**Hand-over note: earth terminal block, after a visit to a control-cabinet builder**

The customer wires rows of rail-mounted terminals, hundreds a day. They need a push-in earth terminal block: it joins two protective conductors to each other and to the mounting rail, which is the earth bar. They expect 1,000,000 a year. It is a cheap commodity item, so cost matters a great deal.

**Wires**
- Solid or ferruled, 0.2 to 2.5 mm², stripped 10 mm, up to 2.2 mm across bare and 3.5 mm over the insulation. They come from the front.
- In by hand; out with a 3.5 x 0.6 mm screwdriver.
- A 2.5 mm² wire must hold 50 N, with the block still on the rail and earthed.

**Current**
- 24 A with at most 45 K rise; 300 A for 1 s. IEC 60947-7-2 applies.

**Rail**
- TH 35-7.5 to IEC 60715: 35 ±0.3 mm over the lips, lips 1 ±0.04 mm thick.
- On quickly; off with the same screwdriver at 60 N or less.

**The row**
- Pitch 5.2 mm, at most 55 mm long and 40 mm high. An end cover closes the row.
- Live neighbours are rated 800 V and 8 kV surge. That asks for about 8 mm through air and 10 mm over surfaces.
- It takes the row's two-pin jumpers (each pin needs a 2.2 x 1.7 mm hole in the conductor, 5 mm apart, and 1.5 mm of room beyond) and marker tags with a 6 mm foot.
- A meter's pointed probe must reach bare metal from the front.
- Indoor cabinets, unsealed. Plastics to V-0. Recognisable as earth.

**Our side**
We mould and stamp small electrical parts. Our tools can't make holes or webs in sheet metal narrower than 0.8 of its thickness. The assembly line holds each block in one nest and can't turn it over midway.

**Design reasoning**

**What decides the design**

The 5.2 mm pitch is the hardest limit. I take a body 5.15 mm wide. The other hard cases are the 50 N pull on a wire, which also tries to lift the block off its rail, the 300 A fault, and a rail that varies by 0.6 mm in width.

Heights below count from the block's lowest point. The rail's lips lie at 5 to 6 mm.

**Fitting two wires into 5.2 mm**

1. **One wire at each end.** Two wires side by side across the block need 2 x 3.5 = 7 mm, so they can't share the width. Each enters from the top near an end, and a copper bar joins them below.

2. **A one-sided housing.** A closed shell with two 0.7 mm walls leaves 3.75 mm inside and needs a second moulding and a joint. One 0.7 mm back wall leaves 4.45 mm, enough for a bar 4.3 mm wide and spring strip of 4.2 mm. The next block or the end cover closes the open side.

3. **The wire's path.** The funnel is 5.2 x 4.5 mm at the mouth and about 4.7 x 4.0 mm where its cone starts, so 3.5 mm insulation enters but can't pass the cone. The bare end runs down a shaft to a floor at 18 mm. With a 10 mm strip it passes the clamping edge by about 2 mm.

**Holding a wire without a screw**

4. **The clamp closes its force in metal.** A folded spring presses the wire against the bar's upright with one leg. Its other leg bears on a lug bent up from the same bar. Backing that leg with plastic would be simpler, but nylon creeps under a lasting load and the clamp would slacken.

5. **Spring.** Stainless 301 strip, 0.28 mm thick. The leg swings 24 degrees and opens 2.4 mm for a 2.2 mm wire. If only the 5 mm loop bent, the stress with 3 degrees of preload would be 190,000 x 0.28 x 0.47 / (2 x 5) = 2,500 MPa, over the strip's yield of 1,600. So both legs bend too, and taper from 4.2 mm to even out the stress. I estimate 1,330 MPa fully open and 6 N on a 2.5 mm² wire.

6. **The edge has to bite.** On a thick wire the line from loop to edge stands about 49 degrees below the horizontal. Friction alone would need a coefficient of 1.15 to lock. The sharp cut edge must dig into the copper, so that a pull wedges it tighter.

7. **Release.** A pusher stands on the spring about 3.6 mm from the loop's centre, while the edge is 8.6 mm away. A stroke of 1.8 mm therefore opens the clamp fully. The price is a short feel and more force, estimated at 11 N before friction. A step in the channel ends the stroke.

**Carrying the fault to the rail**

8. **Bar.** Tinned copper ETP, 0.8 mm thick and 41.2 mm long. Its narrowest section, beside the relief at each lug, is (4.3 - 1.8) x 0.8 = 2.0 mm². At 300 A that is 150 A/mm², which heats the copper by roughly 140 K in 1 s. It is hard-rolled, because the pull test drives the uprights apart. Two 2.2 x 1.7 mm holes take the jumpers.

9. **A separate earth foot.** A screw clamp is the familiar answer, but an M3 cheese head is 5.5 mm across, wider than the block, and costs the fitter time. Bending bar and foot from one copper sheet fails too: the foot's springs reach an estimated 640 MPa, about twice what hard copper stands. So the foot is a 1 mm phosphor bronze plate, tinned, in a temper with a yield of 700 MPa or more.

10. **Pinch the lip across its thickness.** Rail width varies by 0.6 mm, lip thickness by only 0.08 mm. At the right lip a fixed claw's bead sits under the lip, and a sprung finger's pad presses on top about 1.9 mm further in. They stand 0.75 mm apart in height for a 1 mm lip. Tilted, the lip slides in; swinging the block down springs the finger. I estimate 40 to 56 N over the lip's tolerance. The housing stands back 0.1 mm above the lip and 0.2 mm below, so this force doesn't pass through plastic.

11. **Foot to bar.** The foot's eye passes through a slot in the bar. A punch then spreads its two legs 0.25 mm over the copper at each end. Each leg is 0.8 mm wide in 1 mm sheet, exactly our tool limit.

**Staying on the rail, and coming off**

12. **Two catches at the left lip.** A 50 N pull on the left wire lifts that end with about 50 x 35.5 / 33.3 = 53 N. The foot's sprung claw ends in a barb too flat to cam open, and a moulded catch hooks in beside it. On the narrowest rail, pushed fully to the right, the catch still reaches 0.3 mm behind the lip.

13. **One lever opens both.** A screwdriver in the catch's outer lip pulls it outward. The claw's tail turns up inside that lip and follows after 0.1 mm.

**Making it at a million a year**

- **Housing:** PA6 V-0, so far plain yellow-green, injection moulded and drawn across the width. This gives the pockets, the catch and the undercut marker groove without side cores. A top slide forms funnels, channels and jumper shafts; a bottom slide forms the foot's slot. Draft is 0.5 degrees, with cored pockets to keep walls even. Before assembly the housings are conditioned in warm, moist air, because the catch strains too far for dry nylon.
- **Pushers:** orange PA6-GF30 V-0, injection moulded.
- **Bar:** progressive die, then tinned. Inner bend radius 0.65 mm.
- **Foot:** pierced, lanced, blanked and tinned.
- **Springs:** blanked from hard strip, formed, then tempered.
- **Bought parts:** none. Jumpers, tags and end covers come from the row's range.

**Assembly in one nest**

1. Lay the housing open side up.
2. Push the bar in from the open side.
3. Push the foot in through the housing's rail side until its two tabs snap into their windows.
4. Spread the eye's legs with a punch from the open side.
5. Push both pushers in through the housing's top, tilted, until their barbs snap under the chamber roof.
6. Squeeze each spring, slide it over its boss and let it go.
7. Work the pushers and test continuity.

**Check against the brief**

| Target | Verdict |
|---|---|
| 5.2 mm pitch; 55 x 40 mm | Met: 5.15 wide, 49.1 x 35.3 mm |
| Wire sizes | Met: clamp opens 2.4 mm, funnel 4.0 mm at its narrow end |
| Wires in by hand | To be tested |
| 3.5 x 0.6 mm screwdriver | Not shown: the blade fits the pusher lengthwise only, with about 0.05 mm to spare at each end of the channel before moulding tolerance. That must be worked out, and the channel lengthened if it binds |
| 50 N pull, block stays on | To be tested. The edge's bite is unproven, the bar's bends are near yield, and the left claw may stay a little bent above about 30 N, while the pull brings 53 N. Its arm must be deepened or the catch shown to carry the rest, and the bends' margin worked out |
| 45 K at 24 A | To be tested; estimated loss 0.77 W |
| 300 A for 1 s | At risk: the foot's fixed claw and finger, together about 3.5 mm² at their narrowest, would heat by roughly 250 K if no heat flowed away, and PA6 melts at 220 °C. The heat flow must be worked out before release, and both widened if it doesn't suffice. To be tested, above all at the stake and the rail contact |
| Rail TH 35-7.5 | Met on size: recess 35.4 mm, hooks 1.5 mm clear of the mounting plate. Lips of 1.5 mm don't fit |
| Quick mounting | To be tested. The catch strains an estimated 2.4 to 3.5 %, so the housing is conditioned before assembly, not fitted dry |
| Off at 60 N or less | To be tested: about 20 N if the catch's legs bend along their length, 76 N if they act as stiff hinges. The true force, claw included, must be calculated first, and the legs slimmed if it exceeds 60 N |
| 8 mm air, 10 mm surface | Missed: about 7.3 mm, round the catch's root to the claw. The surface path suits 500 V to earth; 8 kV needs an impulse test. Before release the housing must cover the claw further round the catch's root, until the path reaches 8 mm through air and 10 mm over surfaces. That may stiffen the catch, so its strain and release force must be worked out again. The model still lacks this further cover |
| Jumpers, tags, probe | Met: holes 5 mm apart with 1.5 mm beyond; a 6.2 mm groove; a test hole onto the left spring |
| V-0, earth colour | V-0 met by grade. Colour open: the model is one plain yellow-green, but IEC 60445 wants green and yellow together, so the housing needs both |
| IEC 60947-7-2 | To be tested |
| Sheet-metal limit, one nest | Met: narrowest web 0.8 mm in 1 mm sheet; nothing enters from the back |
| Low cost | Not costed; five tools, no screws. The piece cost is needed before release |

On the narrowest rail the left claw has no preload, so the right-hand pinch is the main earth contact.

design.py (build123d, millimetres) builds the pieces and their assembly, and ends with product, the parts list, where each made piece names the folder of its shop programs. Its other words: bodies: what moves as one, the first standing still; joins: how the copies of a body hold; joints: a tree, each at 0 in the pose drawn; flexible: thin and springy; stops: copies that meet at the end of a range; followers: pushed along until they touch; order: each copy with the way it comes from, and how far; show: about six seconds of the product at work; stands: false if it is held, hung or bolted down; mounted: what a wall, door or bench holds; set: formed after fitting; limbs: a latch, tab or flap that bends as part of its piece; yearly: how many are made in a year; spec: the ratings, loads, sizes and flows of such a product; turn: leaves its place by turning; tools: tool points with their payload.

FILE: design.py
"""Push-in earth terminal block for two conductors of 2.5 mm2, on a 35 mm top-hat rail."""
from functools import cache
from math import cos, degrees, radians, sin, tan

from build123d import *


# y = 0 is the plane of the wires and the mould's parting. Side profiles are corners (x, z) or (x, z, radius).
HEIGHT, HALF_LENGTH = 35.3, 24.4
WIDTH, FRONT = 5.15, -2.25  # for a pitch of 5.2
BACK = FRONT + WIDTH
BACK_WALL = 0.7
DRAFT, CORNER, PANEL_R, PLAY = 0.5, 0.15, 0.25, 0.1
BENT_PLAY = 0.2  # between the moulding and cut or bent metal

# Rail TH 35 to IEC 60715: 35 +-0.3 over the lips, lips 1 +-0.04 thick
RAIL_EDGE, RAIL_LIP = 17.5, 1
SEAT = 6
LIP_UNDER = SEAT - RAIL_LIP
RECESS, HOOK_TIP = RAIL_EDGE + 2 * PLAY, RAIL_EDGE - 1
BELLY, HOOK_TOP = SEAT + PLAY, LIP_UNDER - 2 * PLAY  # the plastic stands back, so that the rail bears on the earth foot
CATCH_TIP, CATCH_UNDERCUT = 1 - RECESS, 0.2
CATCH_ROOT, CATCH_FLOOR, CATCH_R = 10, 1.4, 0.5
CATCH_PIVOT, CLAW_PIVOT = (-18.4, 0, 11.2), (-12, 0, 11.7)
CATCH_SWING, CLAW_SWING = 8.4, 7.4  # degrees that let the widest rail pass
LIP_X, LIP_END, LIP_TOP, LIP_R = -22.5, -24.3, 4, 0.8  # the catch's lip, which a screwdriver pulls outward
LIP_STEP = (-23.2, -21.7, 1, 2.7)  # the floor of its pocket rises toward the closed side

# Current bar
BAR_T, BAR_W, BAR_Z, BAR_H = 0.8, 4.3, 16.1, 9.8
BAR_R = 0.65  # least inner radius of the copper strip
BAR_TOP = BAR_Z + BAR_T
CONTACT_X = 19.8
LUG_X, LUG_W, LUG_H = 11.8, 1.4, 2.9
RELIEF_X, RELIEF = 15.2, (2.2, 1.8)
JUMPER_XS, JUMPER, JUMPER_R = (-7.5, -2.5), (2.2, 1.7), 0.4

# Clamp spring, folded loosely round its boss
BOSS_X, BOSS_Z, BOSS_D, BOSS_HOLE = 12.1, 26.8, 2.3, 1
LOOP_X, LOOP_Z = 12.3, 26.7
SPRING_T, SPRING_W, SPRING_R = 0.28, 4.2, 1.45
# Each leg widens toward the loop between two heights, for an even stress
TAIL_W, TAIL_TAPER = 2.4, (23.9, 27.6)
TONGUE_W, TONGUE_TAPER = 2.8, (26.9, 28)
SUPPORT_END, SUPPORT_LEAN, KINK_R = 18, 19, 3  # under its kink the support leg runs straight down along the lug
KNEE_L, KNEE_SLOPE = 2.1, 70
LEG_L, LEG_SLOPE = 2.2, 11
TIP_SLOPE = 40
PRELOAD = 3  # degrees that the loop is formed more open than it sits
OPENING = 24  # degrees that the clamping leg swings, which opens the clamp 2.4 for gauge A3 of IEC 60947-1

# Pusher
PUSHER_X, PUSHER_L, PUSHER_W = 13.5, 3.9, 3
PUSHER_TOP = HEIGHT - PLAY
HEAD_H, FORK_GAP, BARB = 1.7, 1.3, 0.4
STEM_X, HEEL_X, HEEL_Z = 13.3, 14.1, 27.4
NOSE_X, NOSE_Z, NOSE_L, NOSE_RISE = 15.9, 24.85, 1.1, 1
BLADE_SLOT, BLADE_DEPTH, TROUGH_R, TROUGH_DEPTH = 1, 0.9, 1.3, 0.4
SCALLOP_R, SCALLOP = 4.6, 0.25
STROKE = 1.8

# Earth foot, drawn free
FOOT_T, FOOT_TOP, NECK_W = 1, 14.6, 7
EYE_X, EYE_H, EYE_W = 3.4, 2.2, 2.6
EYE_HOLE_Z, EYE_HOLE_H, EYE_HOLE_W, EYE_R = BAR_TOP + 0.35, 2, 1, 0.4
EYE_SLOT, EYE_BITE = (EYE_W + PLAY, FOOT_T + 3 * PLAY), 0.04  # staking drives each leg into its end of the slot
SPLAY_W, SPLAY_H = 3.2, 1
COIN, COIN_DEPTH, COIN_PITCH, COIN_Z = (0.6, 0.55), 0.25, 2.15, BAR_TOP + 0.35
NECK_FROM, NECK_TO = EYE_X - NECK_W / 2, EYE_X + NECK_W / 2
TAB, TAB_Z, TAB_RISE = 1.5, 7.6, 25  # square tabs, lanced from the plate, snap in over the sills of the windows
# The right lip goes in tilted between the fixed claw's bead and the pad of a sprung finger. Swinging the block
# down bends the finger by its bite, which clamps the lip across its thickness, whatever the rail's width
FINGER_X, FINGER_TOP, FINGER_END, PAD_X, FINGER_BITE = 2.5, 9.2, 16.2, 14.9, 0.25
FINGER_HUMP = 9.6  # makes up for the lanced tab
BEAD_R, PAD_R = 0.3, 2
FINGER = [(PAD_X - 1.7, SEAT, PAD_R), (PAD_X - 0.3, SEAT - FINGER_BITE, PAD_R), (PAD_X + 0.3, SEAT - FINGER_BITE, PAD_R), (FINGER_END, SEAT),
          (FINGER_END, 7), (9, FINGER_HUMP, 4), (FINGER_X, FINGER_TOP, 1), (FINGER_X, 11.3, 0.9)]
FIXED_CLAW = [(RECESS, 9.8, 1.6), (RECESS, LIP_UNDER - 0.6, 0.4), (HOOK_TIP + 1.5 * BEAD_R, LIP_UNDER, BEAD_R), (HOOK_TIP, LIP_UNDER, BEAD_R), (HOOK_TIP, 4.2),
              (RAIL_EDGE, 2.4), (19.5, 2.4), (19.3, 11.3, 6.8), (13.6, FOOT_TOP, 2)]
# The sprung claw snaps under the left lip and wedges it up against the foot. Its arm is deepest at elbow and root
ARM_X, ARM_W, ARM_ROOT = -19.5, 1.2, -0.9
# The wedge ends in a barb, too flat to cam open, which holds the lip against a pull on the wire
CLAW_TIP, CLAW_THROAT = (CATCH_TIP + PLAY / 2, 4.3, BEAD_R), (-17, 4.55, BEAD_R)
# Its tail dips under the catch's lip and turns up inside it, so that the catch opens the claw
CLAW_TAIL, CLAW_TAIL_H = 0.8, 2.6
TAIL_X = LIP_END + CLAW_TAIL
ARM_TOP = [(-6.8, FOOT_TOP, 3), (-8.7, 12.6, 2), (ARM_X, 12, 3)]
SPRUNG_CLAW = [(ARM_X, CLAW_TAIL), (TAIL_X, CLAW_TAIL), (TAIL_X, CLAW_TAIL_H, 0.2), (LIP_END, CLAW_TAIL_H), (LIP_END, 0, 0.9), (-17.1, 0, 2.2),
               CLAW_TIP, CLAW_THROAT, (-RAIL_EDGE, 6.2, 1), (ARM_X + ARM_W, 7.4, 2)]
ARM_SLIT = [(ARM_X + ARM_W, 10.75, 2.1), (-7.9, 11.5, 3), (-5.9, 13.3, 3), (ARM_ROOT, 13, 0.8), (ARM_ROOT, 11.2, 0.8),
            (-4.8, 11.2), (-7, 9.9, 2), (-15.7, 9.5), (-16.2, 7.5, 1), (-16.2, SEAT)]

# Housing: outline, clockwise from the left end
SHOULDER_Z, SHAFT_TOP, MARKER_Z = 28, 29.3, 32.1
WAIST_R, GRIPS, GRIP_R, GRIP_H = 16, 6, 0.5, 0.15
END = [(23.1, HEIGHT, 0.4), (23.1, 34.4), (21.7, 34.1), (22.9, SHOULDER_Z - 0.2), (HALF_LENGTH, SHOULDER_Z + 0.2, 0.3), (HALF_LENGTH, 23, 2), (23.4, 18.5, WAIST_R)]
TOP = [(-9.5, HEIGHT, 0.3), (-9.1, 34.4, 0.5), (-9, SHAFT_TOP), (-1, SHAFT_TOP), (-0.8, 34.3, 1), (0.4, 35.5, 0.6), (2.1, 33.6), (2.1, 33), (1.7, 32.9),
       (1.7, MARKER_Z), (7.9, MARKER_Z), (7.9, 32.9), (7.5, 33), (7.5, 33.6), (9.2, HEIGHT, 0.5)]
HOOK = [(24.7, 11.5, 5), (24.7, 7.4, 0.5), (20.9, 0, 1.8), (18.1, 0, 1), (HOOK_TIP, 3.4, 3), (HOOK_TIP, HOOK_TOP), (RECESS, HOOK_TOP, 0.1), (RECESS, BELLY, 0.1)]
CATCH = [(-16.3, BELLY, 0.4), (-16.3, 7.6, 1), (-15.8, CATCH_ROOT, 0.45), (-16.8, CATCH_ROOT, CATCH_R), (-17.75, 7.5, 4), (-RECESS, HOOK_TOP - CATCH_UNDERCUT, 0.3),
         (CATCH_TIP, HOOK_TOP), (-17.1, 0, 2.2), (LIP_END, 0, 0.8), (LIP_END, LIP_TOP, LIP_R), (LIP_X, LIP_TOP, LIP_R), (LIP_X, 2.8), (-22.8, 2.4),
         (-22.7, CATCH_FLOOR, 0.3), (-21.1, CATCH_FLOOR, 0.4), (-20.9, 5.5, 9), (-19.8, 10.3, 4), (-20, 12.6, 0.8), (-24.5, 12.6, 0.7)]
CATCH_SLOT = [(-19.25, CATCH_ROOT, CATCH_R), (-17.95, CATCH_ROOT, CATCH_R), (-18.4, 7.4, 6), (-18.7, 4.2, 0.6), (-17.5, 3.7, 0.6), (-17.75, CATCH_FLOOR, 1),
              (-20.5, CATCH_FLOOR, 0.4), (-20.3, 5.5, 9)]

# Housing: pockets of the open side that stand at both ends
SLOT_FLOOR, SLOT_ROOF, CHAMBER_ROOF = BAR_Z - PLAY, BAR_TOP + BENT_PLAY, 28.5
SLOT_IN, SLOT_OUT = CONTACT_X - BENT_PLAY - PLAY, CONTACT_X + BAR_T + BENT_PLAY
BAR_SLOT = [(0, SLOT_FLOOR, 0), (21, SLOT_FLOOR), (21, 16.4), (21.8, 16.4), (21.8, SLOT_FLOOR), (23, SLOT_FLOOR), (23, 16.9), (22.6, 17.5),
            (22.8, 18.1), (22.8, 20.7, 5), (23.7, 24.2, 3), (23.6, 26.8, 0.3), (22.5, 27.1), (21.7, 27.9, 0.3), (21.3, 27.1), (21.9, 26.2),
            (22.7, 26.1, 0.3), (22.7, 23.5, 0.4), (21.8, 23.1), (21.8, 18.4, 0.3), (21, 18.4, 0.3), (SLOT_OUT, 24.1), (21.9, 24.1),
            (21.9, 25.2), (SLOT_OUT, 25.2), (SLOT_OUT, 26.2), (SLOT_IN, 26.2), (SLOT_IN - PLAY, SLOT_ROOF, 0.5), (0, SLOT_ROOF, 0)]
CHAMBER = [(10.45, CHAMBER_ROOF, 1.7), (NOSE_X + PLAY, CHAMBER_ROOF), (NOSE_X + PLAY, 25.5), (16.9, 25.5), (16.9, 21.4, 1), (17.7, 19.7), (16.5, 19.7), (14.6, 22.8, 1),
           (12.7, 24.5, 0.5), (12.7, 26.4, 0), (11.1, 26.4, 0), (12.1, 23.7), (14, 22.3), (14.1, 21.7), (16.7, BAR_TOP, 0), (11, BAR_TOP, 0),
           (LUG_X - BENT_PLAY, 17.5, 0.5), (LUG_X - BENT_PLAY, 21.5), (11.8, 21.8), (10.9, 24.3), (10.45, 24.3)]
RIB_NECK, RIB_SETBACK = [(11.1, 25.5), (13.2, 25.5), (15.1, 23.2), (13.4, 22.2), (11.9, 23.3)], 0.6

# Housing: single pockets and holes; ribs, notches and panels are (x0, x1, z0, z1)
JUMPER_GAP = [(-9, BAR_TOP, 0), (-9, 18.6), (0.5, 18.6), (0.5, BAR_TOP, 0)]
EYE_POCKET = [(1.5, BAR_TOP, 0), (1.5, 19.8), (0.4, 19.8), (0.4, 28.4), (3.3, 28.4, 1.3), (3.7, 29.7), (6, 29.7), (6, 19.8), (5.1, 19.8),
              (5.1, 17.8), (6.8, 17.8), (6.8, 29.7), (9.4, 29.7), (9.5, 24.4, 1), (10.7, 21, 1), (10.7, BAR_TOP, 0)]
LONG_POCKET = [(-23.2, 15.1, 0.4), (-9.8, 15.1, 0.3), (-9.5, 13.5, 0.5), (-23.4, 13.5, 0.4)]
HOOK_POCKET = [(14.9, 15.1), (22.8, 15.1, 0.5), (23.7, 11.1, 3), (23.7, 7.7, 1), (20.4, 1.4), (20.3, 11.9, 8)]
LOW_RIBS, LOW_RIB_H = [(6.4, 9.9, 24.1, 24.9), (0.9, 11.2, 18.8, 19.6)], 1.5
RIB_NOTCH, RIB_BOSS = (5.6, 7.2, 27.3, 29.5), (6.1, 24.8)
STUD_HOLES, HOLE_DEPTH = [(1.8, 30.1, 1.9), (-10.2, 18.1, 1)], 3  # x, z, d; they take the end cover's studs
WINDOW_XS, WINDOW_Z, WINDOW = (-6.3, 7.7), 8.05, (1.9, 2.3)

# Housing: shallow panels, grooves and ejector marks of the open side
PANEL_DEPTH, MARK_D, MARK_DEPTH = 0.25, 1.2, 0.1
PANELS = [(-10.9, -9.8, 28.9, 34.1), (-5.4, -4.6, 20.6, 27.2), (-14.7, -7.9, 7.1, 9), (-4.7, 6.1, 7.1, 9), (9.3, 19, 7.1, 9)]
GROOVES = [[(-19, 11.7), (-8.5, 11.7, 1.2), (-7.6, 14.2, 0.3), (13.4, 14.2), (12.8, 14.9), (-8.2, 14.9, 0.5), (-9.1, 12.4, 0.7), (-19, 12.4)],
           [(-7.6, 11.7), (17, 11.7), (14, 13.5, 6), (-7, 13.5)],
           [(-19, 10.4), (-15.8, 10.4), (-15.5, 10), (18.4, 10), (17.9, 10.9), (-19, 10.9)]]
MARKS = [(-16, 34.2), (-11.7, 34.2), (0.3, 33.5), (9.9, 33.5), (16, 34.2), (-5, 28), (-5, 19.7), (-10.3, 20.3), (-0.5, 19.5),
         (-1.5, 11.7), (-0.3, 14.7), (14.2, 14.5), (-15.5, 7.1), (13.6, 7.1), (-8.3, 11.6), (19, 9.3)]

# Housing: coring of the closed side
BACK_PANELS, BACK_PANEL_DEPTH = [(-15, -4.5, 7, 12.4), (-3.5, 7, 7, 14.6), (8, 16, 7, 13)], 1.1
BACK_CORES, BACK_CORE_DEPTH = [(8.9, 10.5, 30.6, 33.6), (-10.8, -9.7, 19.4, 23.2)], 3.8

# Housing: openings of the top
FUNNEL_X, FUNNEL_Y, FUNNEL, FUNNEL_SILL = 18.7, 0.15, (5.2, 4.5), 29.1
FUNNEL_WINDOW = [(FUNNEL_X - 1.5, HEIGHT + 1), (FUNNEL_X + 1.5, HEIGHT + 1), (FUNNEL_X + 1.3, FUNNEL_SILL), (FUNNEL_X - 1.3, FUNNEL_SILL)]
FUNNEL_Z, FUNNEL_TAPER, CONE_DEPTH, CONE_ANGLE = 27.9, 2, 1.6, 45  # the insulation stops on the cone
WELL, WELL_Z = (3, 3.3), 18  # the stripped wire's room
WELL_X = CONTACT_X - PLAY - WELL[0] / 2  # its mouth shields the upright's cut edge
CHANNEL_STEP, GUIDE_X = PUSHER_TOP - HEAD_H - STROKE, STEM_X - 2 * PLAY
MOUTH_XS, MOUTH_Y, MOUTH, MOUTH_DEPTH = (-7.1, -2.9), 0.3, (3.5, 3.8), 2.5
DIVIDER_DROP = 0.7
# Under its mouth each shaft narrows to a guide on the axis of its hole in the bar, which runs on under the bar
SHAFT, SHAFT_Z = (2.6, 2.4), 24.5
TEST_X, TEST_HOLE, TEST_Z = -10.5, (2.8, 1.3), 27.4  # a meter's pointed probe reaches the back of the spring

# Housing: the earth foot's slot, open below; it runs up into the catch's lip, and its roof ends the rise of the claw's arm
TAIL_ROOF, LIP_WALL_Z = 3.6, 2.2
FOOT_SLOT = [(-25.5, -1, 0), (-25.4, TAIL_ROOF, 0), (TAIL_X + PLAY, TAIL_ROOF, 0), (TAIL_X + PLAY, LIP_WALL_Z, 0), (-22.2, LIP_WALL_Z, 0),
             (-22, 11, 0), (-19, 12.9, 1), (-9, 12.9, 0.5), (-7.5, 15.1, 1), (NECK_FROM - 0.3, 15.1), (NECK_FROM - BENT_PLAY, BAR_Z + 0.4, 0),
             (NECK_TO + BENT_PLAY, BAR_Z + 0.4, 0), (NECK_TO + 0.3, 15.1), (13.3, 15.1, 2), (19.5, 11.4, 7), (19.75, -1, 0)]


def left(corners):
    """The same corners at the other end."""
    return [(-x, *rest) for x, *rest in reversed(corners)]


def profile(corners, radius=CORNER):
    """A face through the corners; those without a radius of their own take the common one."""
    with BuildSketch() as face:
        with BuildLine():
            FilletPolyline([c[:2] for c in corners], radius=[c[2] if len(c) > 2 else radius for c in corners], close=True)
        make_face()
    return face.sketch


def panels(sizes):
    with BuildSketch() as faces:
        for x0, x1, z0, z1 in sizes:
            with Locations((x0, z0)):
                RectangleRounded(x1 - x0, z1 - z0, PANEL_R, align=Align.MIN)
    return faces.sketch


def side(y):
    return Plane.XZ.offset(-y)


def level(z):
    return Plane.XY.offset(z)


def slope(depth, angle=DRAFT):
    return depth * tan(radians(angle))


def drafted(sketch, plane, amount, angle=DRAFT):
    """The sketch extruded from the plane, narrowing by the angle."""
    with BuildPart() as prisms:
        with BuildSketch(plane):
            add(sketch)
        extrude(amount=amount)
    return [s.draft(s.faces().filter_by(plane, reverse=True), plane, angle if amount > 0 else -angle) for s in prisms.solids()]


def head_plan(play=0):
    """The pusher's head from above; the walls of funnel and test hole bulge into its ends."""
    with BuildSketch() as plan:
        Rectangle(PUSHER_L + 2 * play, PUSHER_W + 2 * play)
        with GridLocations(PUSHER_L + 2 * (SCALLOP_R - SCALLOP), 0, 2, 1):
            Circle(SCALLOP_R - play, mode=Mode.SUBTRACT)
    return plan.sketch


@cache
def side_pockets():
    """Clamp chambers, bar slot, pockets and holes of the open side."""
    with BuildSketch() as pockets:
        add([profile(CHAMBER), profile(BAR_SLOT)])
        with Locations((BOSS_X, BOSS_Z)):
            Circle(BOSS_D / 2, mode=Mode.SUBTRACT)
        mirror(about=Plane.YZ)
        add([profile(corners) for corners in (JUMPER_GAP, EYE_POCKET, LONG_POCKET, HOOK_POCKET)])
        with Locations(RIB_BOSS):
            Circle(MARK_D / 2, mode=Mode.SUBTRACT)
    with BuildSketch() as holes:
        for x, z, d in [*STUD_HOLES, (-BOSS_X, BOSS_Z, BOSS_HOLE), (BOSS_X, BOSS_Z, BOSS_HOLE)]:
            with Locations((x, z)):
                Circle(d / 2)
    with BuildPart() as cores:
        add(drafted(pockets.sketch, side(FRONT), BACK_WALL - WIDTH))
        add(drafted(panels(LOW_RIBS), side(BACK - BACK_WALL), LOW_RIB_H), mode=Mode.SUBTRACT)
        add(drafted([profile(RIB_NECK), profile(left(RIB_NECK)), panels([RIB_NOTCH])], side(FRONT), -RIB_SETBACK))
        add(drafted(holes.sketch, side(FRONT), -HOLE_DEPTH))
    return cores.part


def jumper_shaft(mouth_x, hole_x):
    mouth = [(mouth_x, MOUTH_Y, z, MOUTH, SHAFT_TOP - z) for z in (SHAFT_TOP, SHAFT_TOP - MOUTH_DEPTH)]
    guide = [(hole_x, 0, z, SHAFT, SHAFT_TOP - z) for z in (SHAFT_Z, FOOT_TOP)]
    with BuildPart() as shaft:
        for x, y, z, sizes, depth in mouth + guide:
            with BuildSketch(level(z)), Locations((x, y)):
                RectangleRounded(*(size - 2 * slope(depth) for size in sizes), JUMPER_R)
        loft(ruled=True)
    return shaft.part


@cache
def top_openings():
    """Funnels with their wire wells, pusher channels, jumper shafts and the test hole."""
    with BuildSketch() as funnel, Locations((FUNNEL_X, FUNNEL_Y)):
        SlotOverall(*FUNNEL)
    with BuildSketch() as cone, Locations((FUNNEL_X, FUNNEL_Y)):
        SlotOverall(*(size - 2 * slope(HEIGHT - FUNNEL_Z, FUNNEL_TAPER) for size in FUNNEL))
    with BuildSketch() as well, Locations((WELL_X, 0)):
        RectangleRounded(*WELL, PANEL_R)
    with BuildSketch() as channel, Locations((PUSHER_X, 0)):
        add(head_plan(PLAY + slope(HEIGHT - CHANNEL_STEP)))
    with BuildSketch() as step, Locations((GUIDE_X, 0)):
        Rectangle(PUSHER_L, WIDTH, align=(Align.MAX, Align.CENTER))
    with BuildSketch() as divider, Locations((sum(MOUTH_XS) / 2, MOUTH_Y)):
        Rectangle(MOUTH[0], MOUTH[1] - JUMPER_R)
    with BuildSketch() as test_hole, Locations((TEST_X, 0)):
        SlotOverall(*TEST_HOLE, rotation=90)
    with BuildPart() as cores:
        add(drafted(channel.sketch, level(HEIGHT), CHAMBER_ROOF - PLAY - HEIGHT))
        add(drafted(step.sketch, level(BOSS_Z), CHANNEL_STEP - BOSS_Z), mode=Mode.SUBTRACT)
        add(drafted(funnel.sketch, level(HEIGHT), FUNNEL_Z - HEIGHT, FUNNEL_TAPER))
        add(drafted(cone.sketch, level(FUNNEL_Z), -CONE_DEPTH, CONE_ANGLE))
        add(drafted(well.sketch, level(HEIGHT), WELL_Z - HEIGHT))
        mirror(about=Plane.YZ)
        add([jumper_shaft(*xs) for xs in zip(MOUTH_XS, JUMPER_XS)])
        add(drafted(divider.sketch, level(SHAFT_TOP), -DIVIDER_DROP))
        add(drafted(test_hole.sketch, level(HEIGHT), TEST_Z - HEIGHT))
    return cores.part


@cache
def foot_slot():
    """The room between the housing's two cheeks."""
    top = FOOT_T / 2 + PLAY
    mouth = top + slope(BAR_TOP + 1)
    with BuildPart() as blade:
        with BuildSketch(Plane.XZ):
            add(profile(FOOT_SLOT))
        extrude(amount=FOOT_T, both=True)
        with BuildSketch(Plane.YZ):
            Polygon((-mouth, -1), (mouth, -1), (top, BAR_TOP), (-top, BAR_TOP), align=None)
        extrude(amount=2 * HALF_LENGTH, both=True, mode=Mode.INTERSECT)
    return blade.part


@cache
def side_details():
    """Windows into the funnels and onto the earth foot, shallow panels and ejector marks."""
    with BuildPart() as details:
        with BuildSketch(side(FRONT)):
            add([profile(FUNNEL_WINDOW), profile(left(FUNNEL_WINDOW))])
            with Locations([(x, WINDOW_Z) for x in WINDOW_XS]):
                RectangleRounded(*WINDOW, CORNER)
        extrude(amount=FRONT)
        with BuildSketch(side(FRONT)):
            add([panels(PANELS), *map(profile, GROOVES)])
            with Locations(MARKS):
                Circle(MARK_D / 2, mode=Mode.SUBTRACT)
        extrude(amount=-PANEL_DEPTH)
        with BuildSketch(side(FRONT)), Locations(MARKS):
            Circle(MARK_D / 2)
        extrude(amount=-MARK_DEPTH)
    return details.part


@cache
def back_pockets():
    """Coring that keeps the walls even."""
    with BuildPart() as cores:
        add(drafted(panels(BACK_PANELS), side(BACK), BACK_PANEL_DEPTH))
        add(drafted(panels(BACK_CORES), side(BACK), BACK_CORE_DEPTH))
    return cores.part


@cache
def housing_body():
    """The outline with its grip ribs and slotted catch, drafted both ways from the parting."""
    with BuildSketch() as outline:
        add(profile(left(END) + TOP + END + HOOK + CATCH))
        for waist in outline.edges().filter_by(GeomType.CIRCLE).sort_by(SortBy.RADIUS)[-2:]:
            spots = [waist @ (i / (GRIPS - 1)) for i in range(GRIPS)]
            with Locations([p + (p - waist.arc_center) * (GRIP_R - GRIP_H) / WAIST_R for p in spots]):
                Circle(GRIP_R)
        add(profile(CATCH_SLOT), mode=Mode.SUBTRACT)
    with BuildPart() as body:
        add(drafted(outline.sketch, side(0), -FRONT))
        add(drafted([outline.sketch, panels([LIP_STEP])], side(0), -BACK))
    return body.part


def make_housing():
    with BuildPart() as housing:
        add(housing_body())
        for room in (side_pockets(), back_pockets(), top_openings(), foot_slot(), side_details()):
            add(room, mode=Mode.SUBTRACT)
    return housing.part


def make_current_bar():
    """Origin: the middle of its underside."""
    mid, root = BAR_T / 2, LUG_X - BAR_R
    with BuildPart() as bar:
        with BuildSketch(Plane.XZ):
            with BuildLine():
                FilletPolyline((0, mid), (CONTACT_X + mid, mid), (CONTACT_X + mid, BAR_H), radius=BAR_R + mid)
            trace(line_width=BAR_T)
        extrude(amount=BAR_W / 2, both=True)
        with BuildSketch():  # the opening that the lanced lug leaves
            with Locations((root, 0)):
                Rectangle(RELIEF_X - root, LUG_W, align=(Align.MIN, Align.CENTER))
            with Locations((RELIEF_X, 0)):
                RectangleRounded(*RELIEF, CORNER)
        extrude(amount=BAR_T, mode=Mode.SUBTRACT)
        with BuildSketch(Plane.XZ):  # the lug that backs the spring
            with BuildLine():
                FilletPolyline((root - 1, mid), (LUG_X + mid, mid), (LUG_X + mid, LUG_H), radius=BAR_R + mid)
            trace(line_width=BAR_T)
        extrude(amount=LUG_W / 2, both=True)
        mirror(about=Plane.YZ)
        with BuildSketch():
            with Locations([(x, 0) for x in JUMPER_XS]):
                RectangleRounded(*JUMPER, JUMPER_R)
            with Locations((EYE_X, 0)):
                Rectangle(*EYE_SLOT)
        extrude(amount=BAR_T, mode=Mode.SUBTRACT)
    return bar.part


def along(angle):
    return Vector(cos(radians(angle)), sin(radians(angle)))


def spring_line():
    """The strip's middle line about the loop's centre, from the support leg's end to the clamping edge."""
    r = SPRING_R + SPRING_T / 2
    back, brow = along(180 + SUPPORT_LEAN) * r, along(90 - KNEE_SLOPE) * r
    support_x = LUG_X + BAR_T + SPRING_T / 2 - LOOP_X
    kink = back + along(SUPPORT_LEAN - 90) * ((support_x - back.X) / sin(radians(SUPPORT_LEAN)))
    knee = brow + along(-KNEE_SLOPE) * KNEE_L
    wrist = knee + along(-LEG_SLOPE) * LEG_L
    tip_x = CONTACT_X - LOOP_X - SPRING_T / 2 * sin(radians(TIP_SLOPE))
    tip = wrist + along(-TIP_SLOPE) * ((tip_x - wrist.X) / cos(radians(TIP_SLOPE)))
    with BuildLine() as line:
        FilletPolyline((support_x, SUPPORT_END - LOOP_Z), kink, back, radius=KINK_R)
        ThreePointArc(back, (0, r), brow)
        FilletPolyline(brow, knee, wrist, tip, radius=r)
    return line.wire()


def make_clamp_spring():
    """Origin: the centre of its loop. Drawn as fitted, with its edge on the bar's upright."""
    line = spring_line()
    with BuildPart() as spring:
        for leg, width, (narrow, wide) in ((line.trim(0, 0.5), TAIL_W, TAIL_TAPER), (line.trim(0.5, 1), TONGUE_W, TONGUE_TAPER)):
            edge = [(width / 2, BAR_Z), (width / 2, narrow), (SPRING_W / 2, wide), (SPRING_W / 2, HEIGHT)]
            with BuildPart():
                with BuildSketch(Plane.XZ):
                    trace(leg, line_width=SPRING_T)
                extrude(amount=SPRING_W, both=True)
                with BuildSketch(Plane.YZ), Locations((0, -LOOP_Z)):
                    Polygon(*edge, *left(edge), align=None)
                extrude(amount=LOOP_X, both=True, mode=Mode.INTERSECT)
    return spring.part


def make_pusher():
    """Origin: the middle of its top. It goes in tilted; its two legs spring apart and put their barbs under the chamber's roof."""
    outer, neck, barb = PUSHER_X + PUSHER_L / 2 - SCALLOP, PUSHER_TOP - HEAD_H, CHAMBER_ROOF - PLAY / 2
    flank = [(PUSHER_W / 2, NOSE_Z), (PUSHER_W / 2 + BARB, barb - 2 * PLAY), (PUSHER_W / 2 + BARB, barb), (PUSHER_W / 2, barb), (PUSHER_W / 2, neck)]
    gap = [(FORK_GAP / 2 + slope(neck - NOSE_Z), NOSE_Z), (FORK_GAP / 2, neck)]
    with BuildPart() as pusher:
        with BuildSketch(Plane.XZ), Locations((-PUSHER_X, -PUSHER_TOP)):
            add(profile([(outer, neck, 0), (outer, barb, 0), (NOSE_X, barb), (NOSE_X, NOSE_Z, 0.3), (NOSE_X - NOSE_L, NOSE_Z + NOSE_RISE, 1),
                         (HEEL_X, HEEL_Z, 2), (HEEL_X, barb, 2), (STEM_X, neck, 0)]))
        extrude(amount=PUSHER_W, both=True)
        with BuildSketch(Plane.YZ), Locations((0, -PUSHER_TOP)):
            Polygon(*flank, *left(flank), align=None)
            Polygon(*gap, *left(gap), align=None, mode=Mode.SUBTRACT)
        extrude(amount=PUSHER_L, both=True, mode=Mode.INTERSECT)
        with BuildSketch(level(-HEAD_H)):
            add(head_plan())
        extrude(amount=HEAD_H, taper=DRAFT)
        Box(BLADE_SLOT, PUSHER_W, 2 * BLADE_DEPTH, mode=Mode.SUBTRACT)
        with Locations((0, 0, TROUGH_R - TROUGH_DEPTH)):
            Cylinder(TROUGH_R, PUSHER_L, rotation=(0, 90, 0), mode=Mode.SUBTRACT)
    return pusher.part


def foot_outline(staked=False):
    """The earth foot's corners, anticlockwise from the finger's pad."""
    shank, toe = EYE_SLOT[0] / 2 + EYE_BITE, SPLAY_W / 2
    splayed = [(shank, BAR_Z, 0), (shank, BAR_TOP, 0), (toe, BAR_TOP, 0), (toe, BAR_TOP + SPLAY_H / 2), (shank, BAR_TOP + SPLAY_H)]
    leg = splayed if staked else [(EYE_W / 2, BAR_Z, 0)]
    half = [(NECK_W / 2, FOOT_TOP), (NECK_W / 2, BAR_Z), *leg, (EYE_W / 2, BAR_TOP + EYE_H, EYE_R)]
    neck = [(EYE_X + x, *rest) for x, *rest in half + left(half)]
    return FINGER + FIXED_CLAW + neck + ARM_TOP + SPRUNG_CLAW + ARM_SLIT


def make_earth_foot(staked=True):
    """Origin: as the housing's. After fitting, a punch coins both legs of its eye, which splay into and over the current bar."""
    spread = EYE_SLOT[0] + 2 * EYE_BITE - EYE_W if staked else 0
    root = Vector(0, TAB_Z + TAB / 2)
    with BuildPart() as foot:
        with BuildSketch(Plane.XZ):
            add(profile(foot_outline(staked), FOOT_T / 2))
            with Locations((EYE_X, EYE_HOLE_Z)):
                RectangleRounded(EYE_HOLE_W + spread, EYE_HOLE_H, EYE_R, mode=Mode.SUBTRACT)
            with Locations([(x, TAB_Z) for x in WINDOW_XS]):
                Rectangle(TAB, TAB, mode=Mode.SUBTRACT)
        extrude(amount=FOOT_T / 2, both=True)
        with BuildSketch(*(Plane.YZ.offset(x) for x in WINDOW_XS)):
            with BuildLine():
                FilletPolyline(root + (0, FOOT_T / 2), root, root + along(-90 - TAB_RISE) * TAB, radius=FOOT_T)
            trace(line_width=FOOT_T)
        extrude(amount=TAB / 2, both=True)
        if staked:
            with BuildSketch(side(-FOOT_T / 2)), Locations((EYE_X, COIN_Z)), GridLocations(COIN_PITCH, 0, 2, 1):
                RectangleRounded(*COIN, CORNER)
            extrude(amount=-COIN_DEPTH, mode=Mode.SUBTRACT)
    return foot.part


if __name__ == "__main__":
    spring, pusher = make_clamp_spring(), make_pusher()
    ends = [Rot(Z=0), Rot(Z=180)]
    assembly = Compound(children=[
        Location() * make_housing(),  # Housing-1
        Location((0, 0, BAR_Z)) * make_current_bar(),  # Current bar-1
        Location() * make_earth_foot(),  # Earth foot-1
        *[end * Location((LOOP_X, 0, LOOP_Z)) * spring for end in ends],  # Clamp spring
        *[end * Location((PUSHER_X, 0, PUSHER_TOP)) * pusher for end in ends],  # Pusher
    ])

CLAMPS = [(1, "right", 1), (2, "left", -1)]
EDGE = spring_line() @ 1
product = {
    "name": "Push-in earth terminal block",
    "yearly": 1000000,
    "pieces": {
        "Housing": {"folder": "housing", "material": "PA6 V0", "finish": "#c9e56e plastic"},
        "Current bar": {"folder": "current_bar", "material": "copper ETP", "finish": "tin"},  # hard-rolled R360
        "Earth foot": {"folder": "earth_foot", "material": "phosphor bronze", "finish": "tin", "set": True},
        # 1.4310 +C1700 to EN 10151, tempered after forming to a yield of 1600 MPa
        "Clamp spring": {"folder": "clamp_spring", "material": "stainless spring steel 301", "finish": "stainless steel", "flexible": True},
        "Pusher": {"folder": "pusher", "material": "PA6-GF30 V0", "finish": "#d9743c plastic"},
    },
    "bodies": {"block": ["Housing-1"], **{f"{end} pusher": [f"Pusher-{n}"] for n, end, _ in CLAMPS}},
    "joins": [["Earth foot-1", "Current bar-1", "stake"],
              ["Earth foot-1", "Housing-1", "snap"],  # the tabs spread the cheeks and drop into the windows
              *[[f"Pusher-{n}", "Housing-1", "snap"] for n, _, _ in CLAMPS],  # the barbs spring out under the chamber's roof
              *[[f"Clamp spring-{n}", "Housing-1", "snap"] for n, _, _ in CLAMPS]],  # the tongue springs in behind the well's front wall
    "joints": [{"name": f"{end} push", "type": "slide", "on": "block", "moves": f"{end} pusher", "at": [way * PUSHER_X, 0, PUSHER_TOP],
                "axis": [0, 0, -1], "range": [0, STROKE]} for _, end, way in CLAMPS],
    "stops": [*[{"joint": f"{end} push", "at": at, "between": [f"Pusher-{n}", "Housing-1"]} for n, end, _ in CLAMPS for at in (0, STROKE)],
              *[{"joint": f"{end} clamp", "at": 0, "between": [f"{end} clamp", "Current bar-1"]} for _, end, _ in CLAMPS]],
    "limbs": [
        # The spring lies loose round its boss and bends along its whole length, support leg too
        *[{"name": f"{end} clamp", "of": f"Clamp spring-{n}", "box": [[SPRING_T, -SPRING_W, EDGE.Y - SPRING_T / 2], [EDGE.X + 1, SPRING_W, 2]],
           "at": [way * LOOP_X, 0, LOOP_Z], "axis": [0, way, 0], "range": [0, OPENING]} for n, end, way in CLAMPS],
        # The catch sways on its two legs and turns less than a hinge would
        {"name": "rail catch", "of": "Housing-1", "box": [[-HALF_LENGTH - 1, -WIDTH, -1], [PLAY / 2 - HOOK_TIP, WIDTH, CATCH_ROOT - CATCH_R]],
         "at": CATCH_PIVOT, "axis": [0, 1, 0], "range": [0, CATCH_SWING]},
        # The claw's whole arm bends, back to the neck, so the claw turns about the arm's middle
        {"name": "earth claw", "of": "Earth foot-1", "box": [[-HALF_LENGTH, -FOOT_T, -1], [PLAY - HOOK_TIP, FOOT_T, FOOT_TOP]],
         "at": CLAW_PIVOT, "axis": [0, 1, 0], "range": [0, CLAW_SWING]},
        # The rail bends the finger along its length
        {"name": "earth finger", "of": "Earth foot-1", "box": [[FINGER_X + 1, -2 * FOOT_T, LIP_UNDER], [FINGER_END + PLAY, FOOT_T, FINGER_HUMP + PLAY]],
         "at": [FINGER_X, 0, (SEAT + FINGER_TOP) / 2], "axis": [0, -1, 0], "range": [0, degrees(FINGER_BITE / (PAD_X - FINGER_X))]},
    ],
    "followers": [*[{"joint": f"{end} clamp", "between": [f"{end} clamp", f"Pusher-{n}"], "toward": -1} for n, end, _ in CLAMPS],
                  {"joint": "earth claw", "between": ["earth claw", "rail catch"], "toward": -1}],
    "order": [
        {"put": ["Housing-1"]},
        {"put": ["Current bar-1"], "from": [0, -1, 0], "travel": 8},
        {"put": ["Earth foot-1"], "from": [0, 0, -1], "travel": 22},
        *[{"put": [f"Pusher-{n}"], "from": [0, 0, 1], "travel": 13,
           "turn": {"at": [way * PUSHER_X, 0, PUSHER_TOP - HEAD_H / 2], "axis": [0, way, 0], "angle": 6}} for n, _, way in CLAMPS],
        {"put": ["Clamp spring-1", "Clamp spring-2"], "from": [0, -1, 0], "travel": 8},  # held squeezed on the way in
    ],
    "show": [{"move": {"left push": STROKE}, "seconds": 1}, {"move": {"left push": 0}, "seconds": 0.7},
             {"move": {"right push": STROKE}, "seconds": 1}, {"move": {"right push": 0}, "seconds": 0.7},
             {"move": {"rail catch": CATCH_SWING}, "seconds": 1.5}, {"move": {"rail catch": 0}, "seconds": 0.7}],
    "stands": False,
    "mounted": ["Housing-1"],  # the rail holds the earth foot too
    "spec": {
        "size": [49.1, WIDTH, HEIGHT], "grams": 9,
        # The voltages are those of the row's live blocks; this one is at earth
        "volts": 800, "amps": 24, "hz": 50, "ka": 0.3, "bil_kv": 8, "watts_lost": 0.77,
        "mates": [["Housing-1", "DIN foot"], ["Earth foot-1", "DIN foot"]],
        # With catch and claw levered out, the block tilts off about its fixed hook
        "swap": {"pull": [0, 0, 1], "grip": "Housing-1", "release": "rail catch", "live": False, "tools": True},
        "work": [{"drive": f"{end} push", "by": "hand", "out": f"{end} clamp", "travel": OPENING} for _, end, _ in CLAMPS],  # with a screwdriver
        # Pull-out test for 2.5 mm2: the edge bites into the conductor, which drives the leg toward its loop like a pawl
        "loads": [{"on": "Clamp spring-1", "newtons": 50, "way": [-EDGE.X, 0, -EDGE.Y], "at": [LOOP_X + EDGE.X, 0, LOOP_Z + EDGE.Y]}],
    },
}
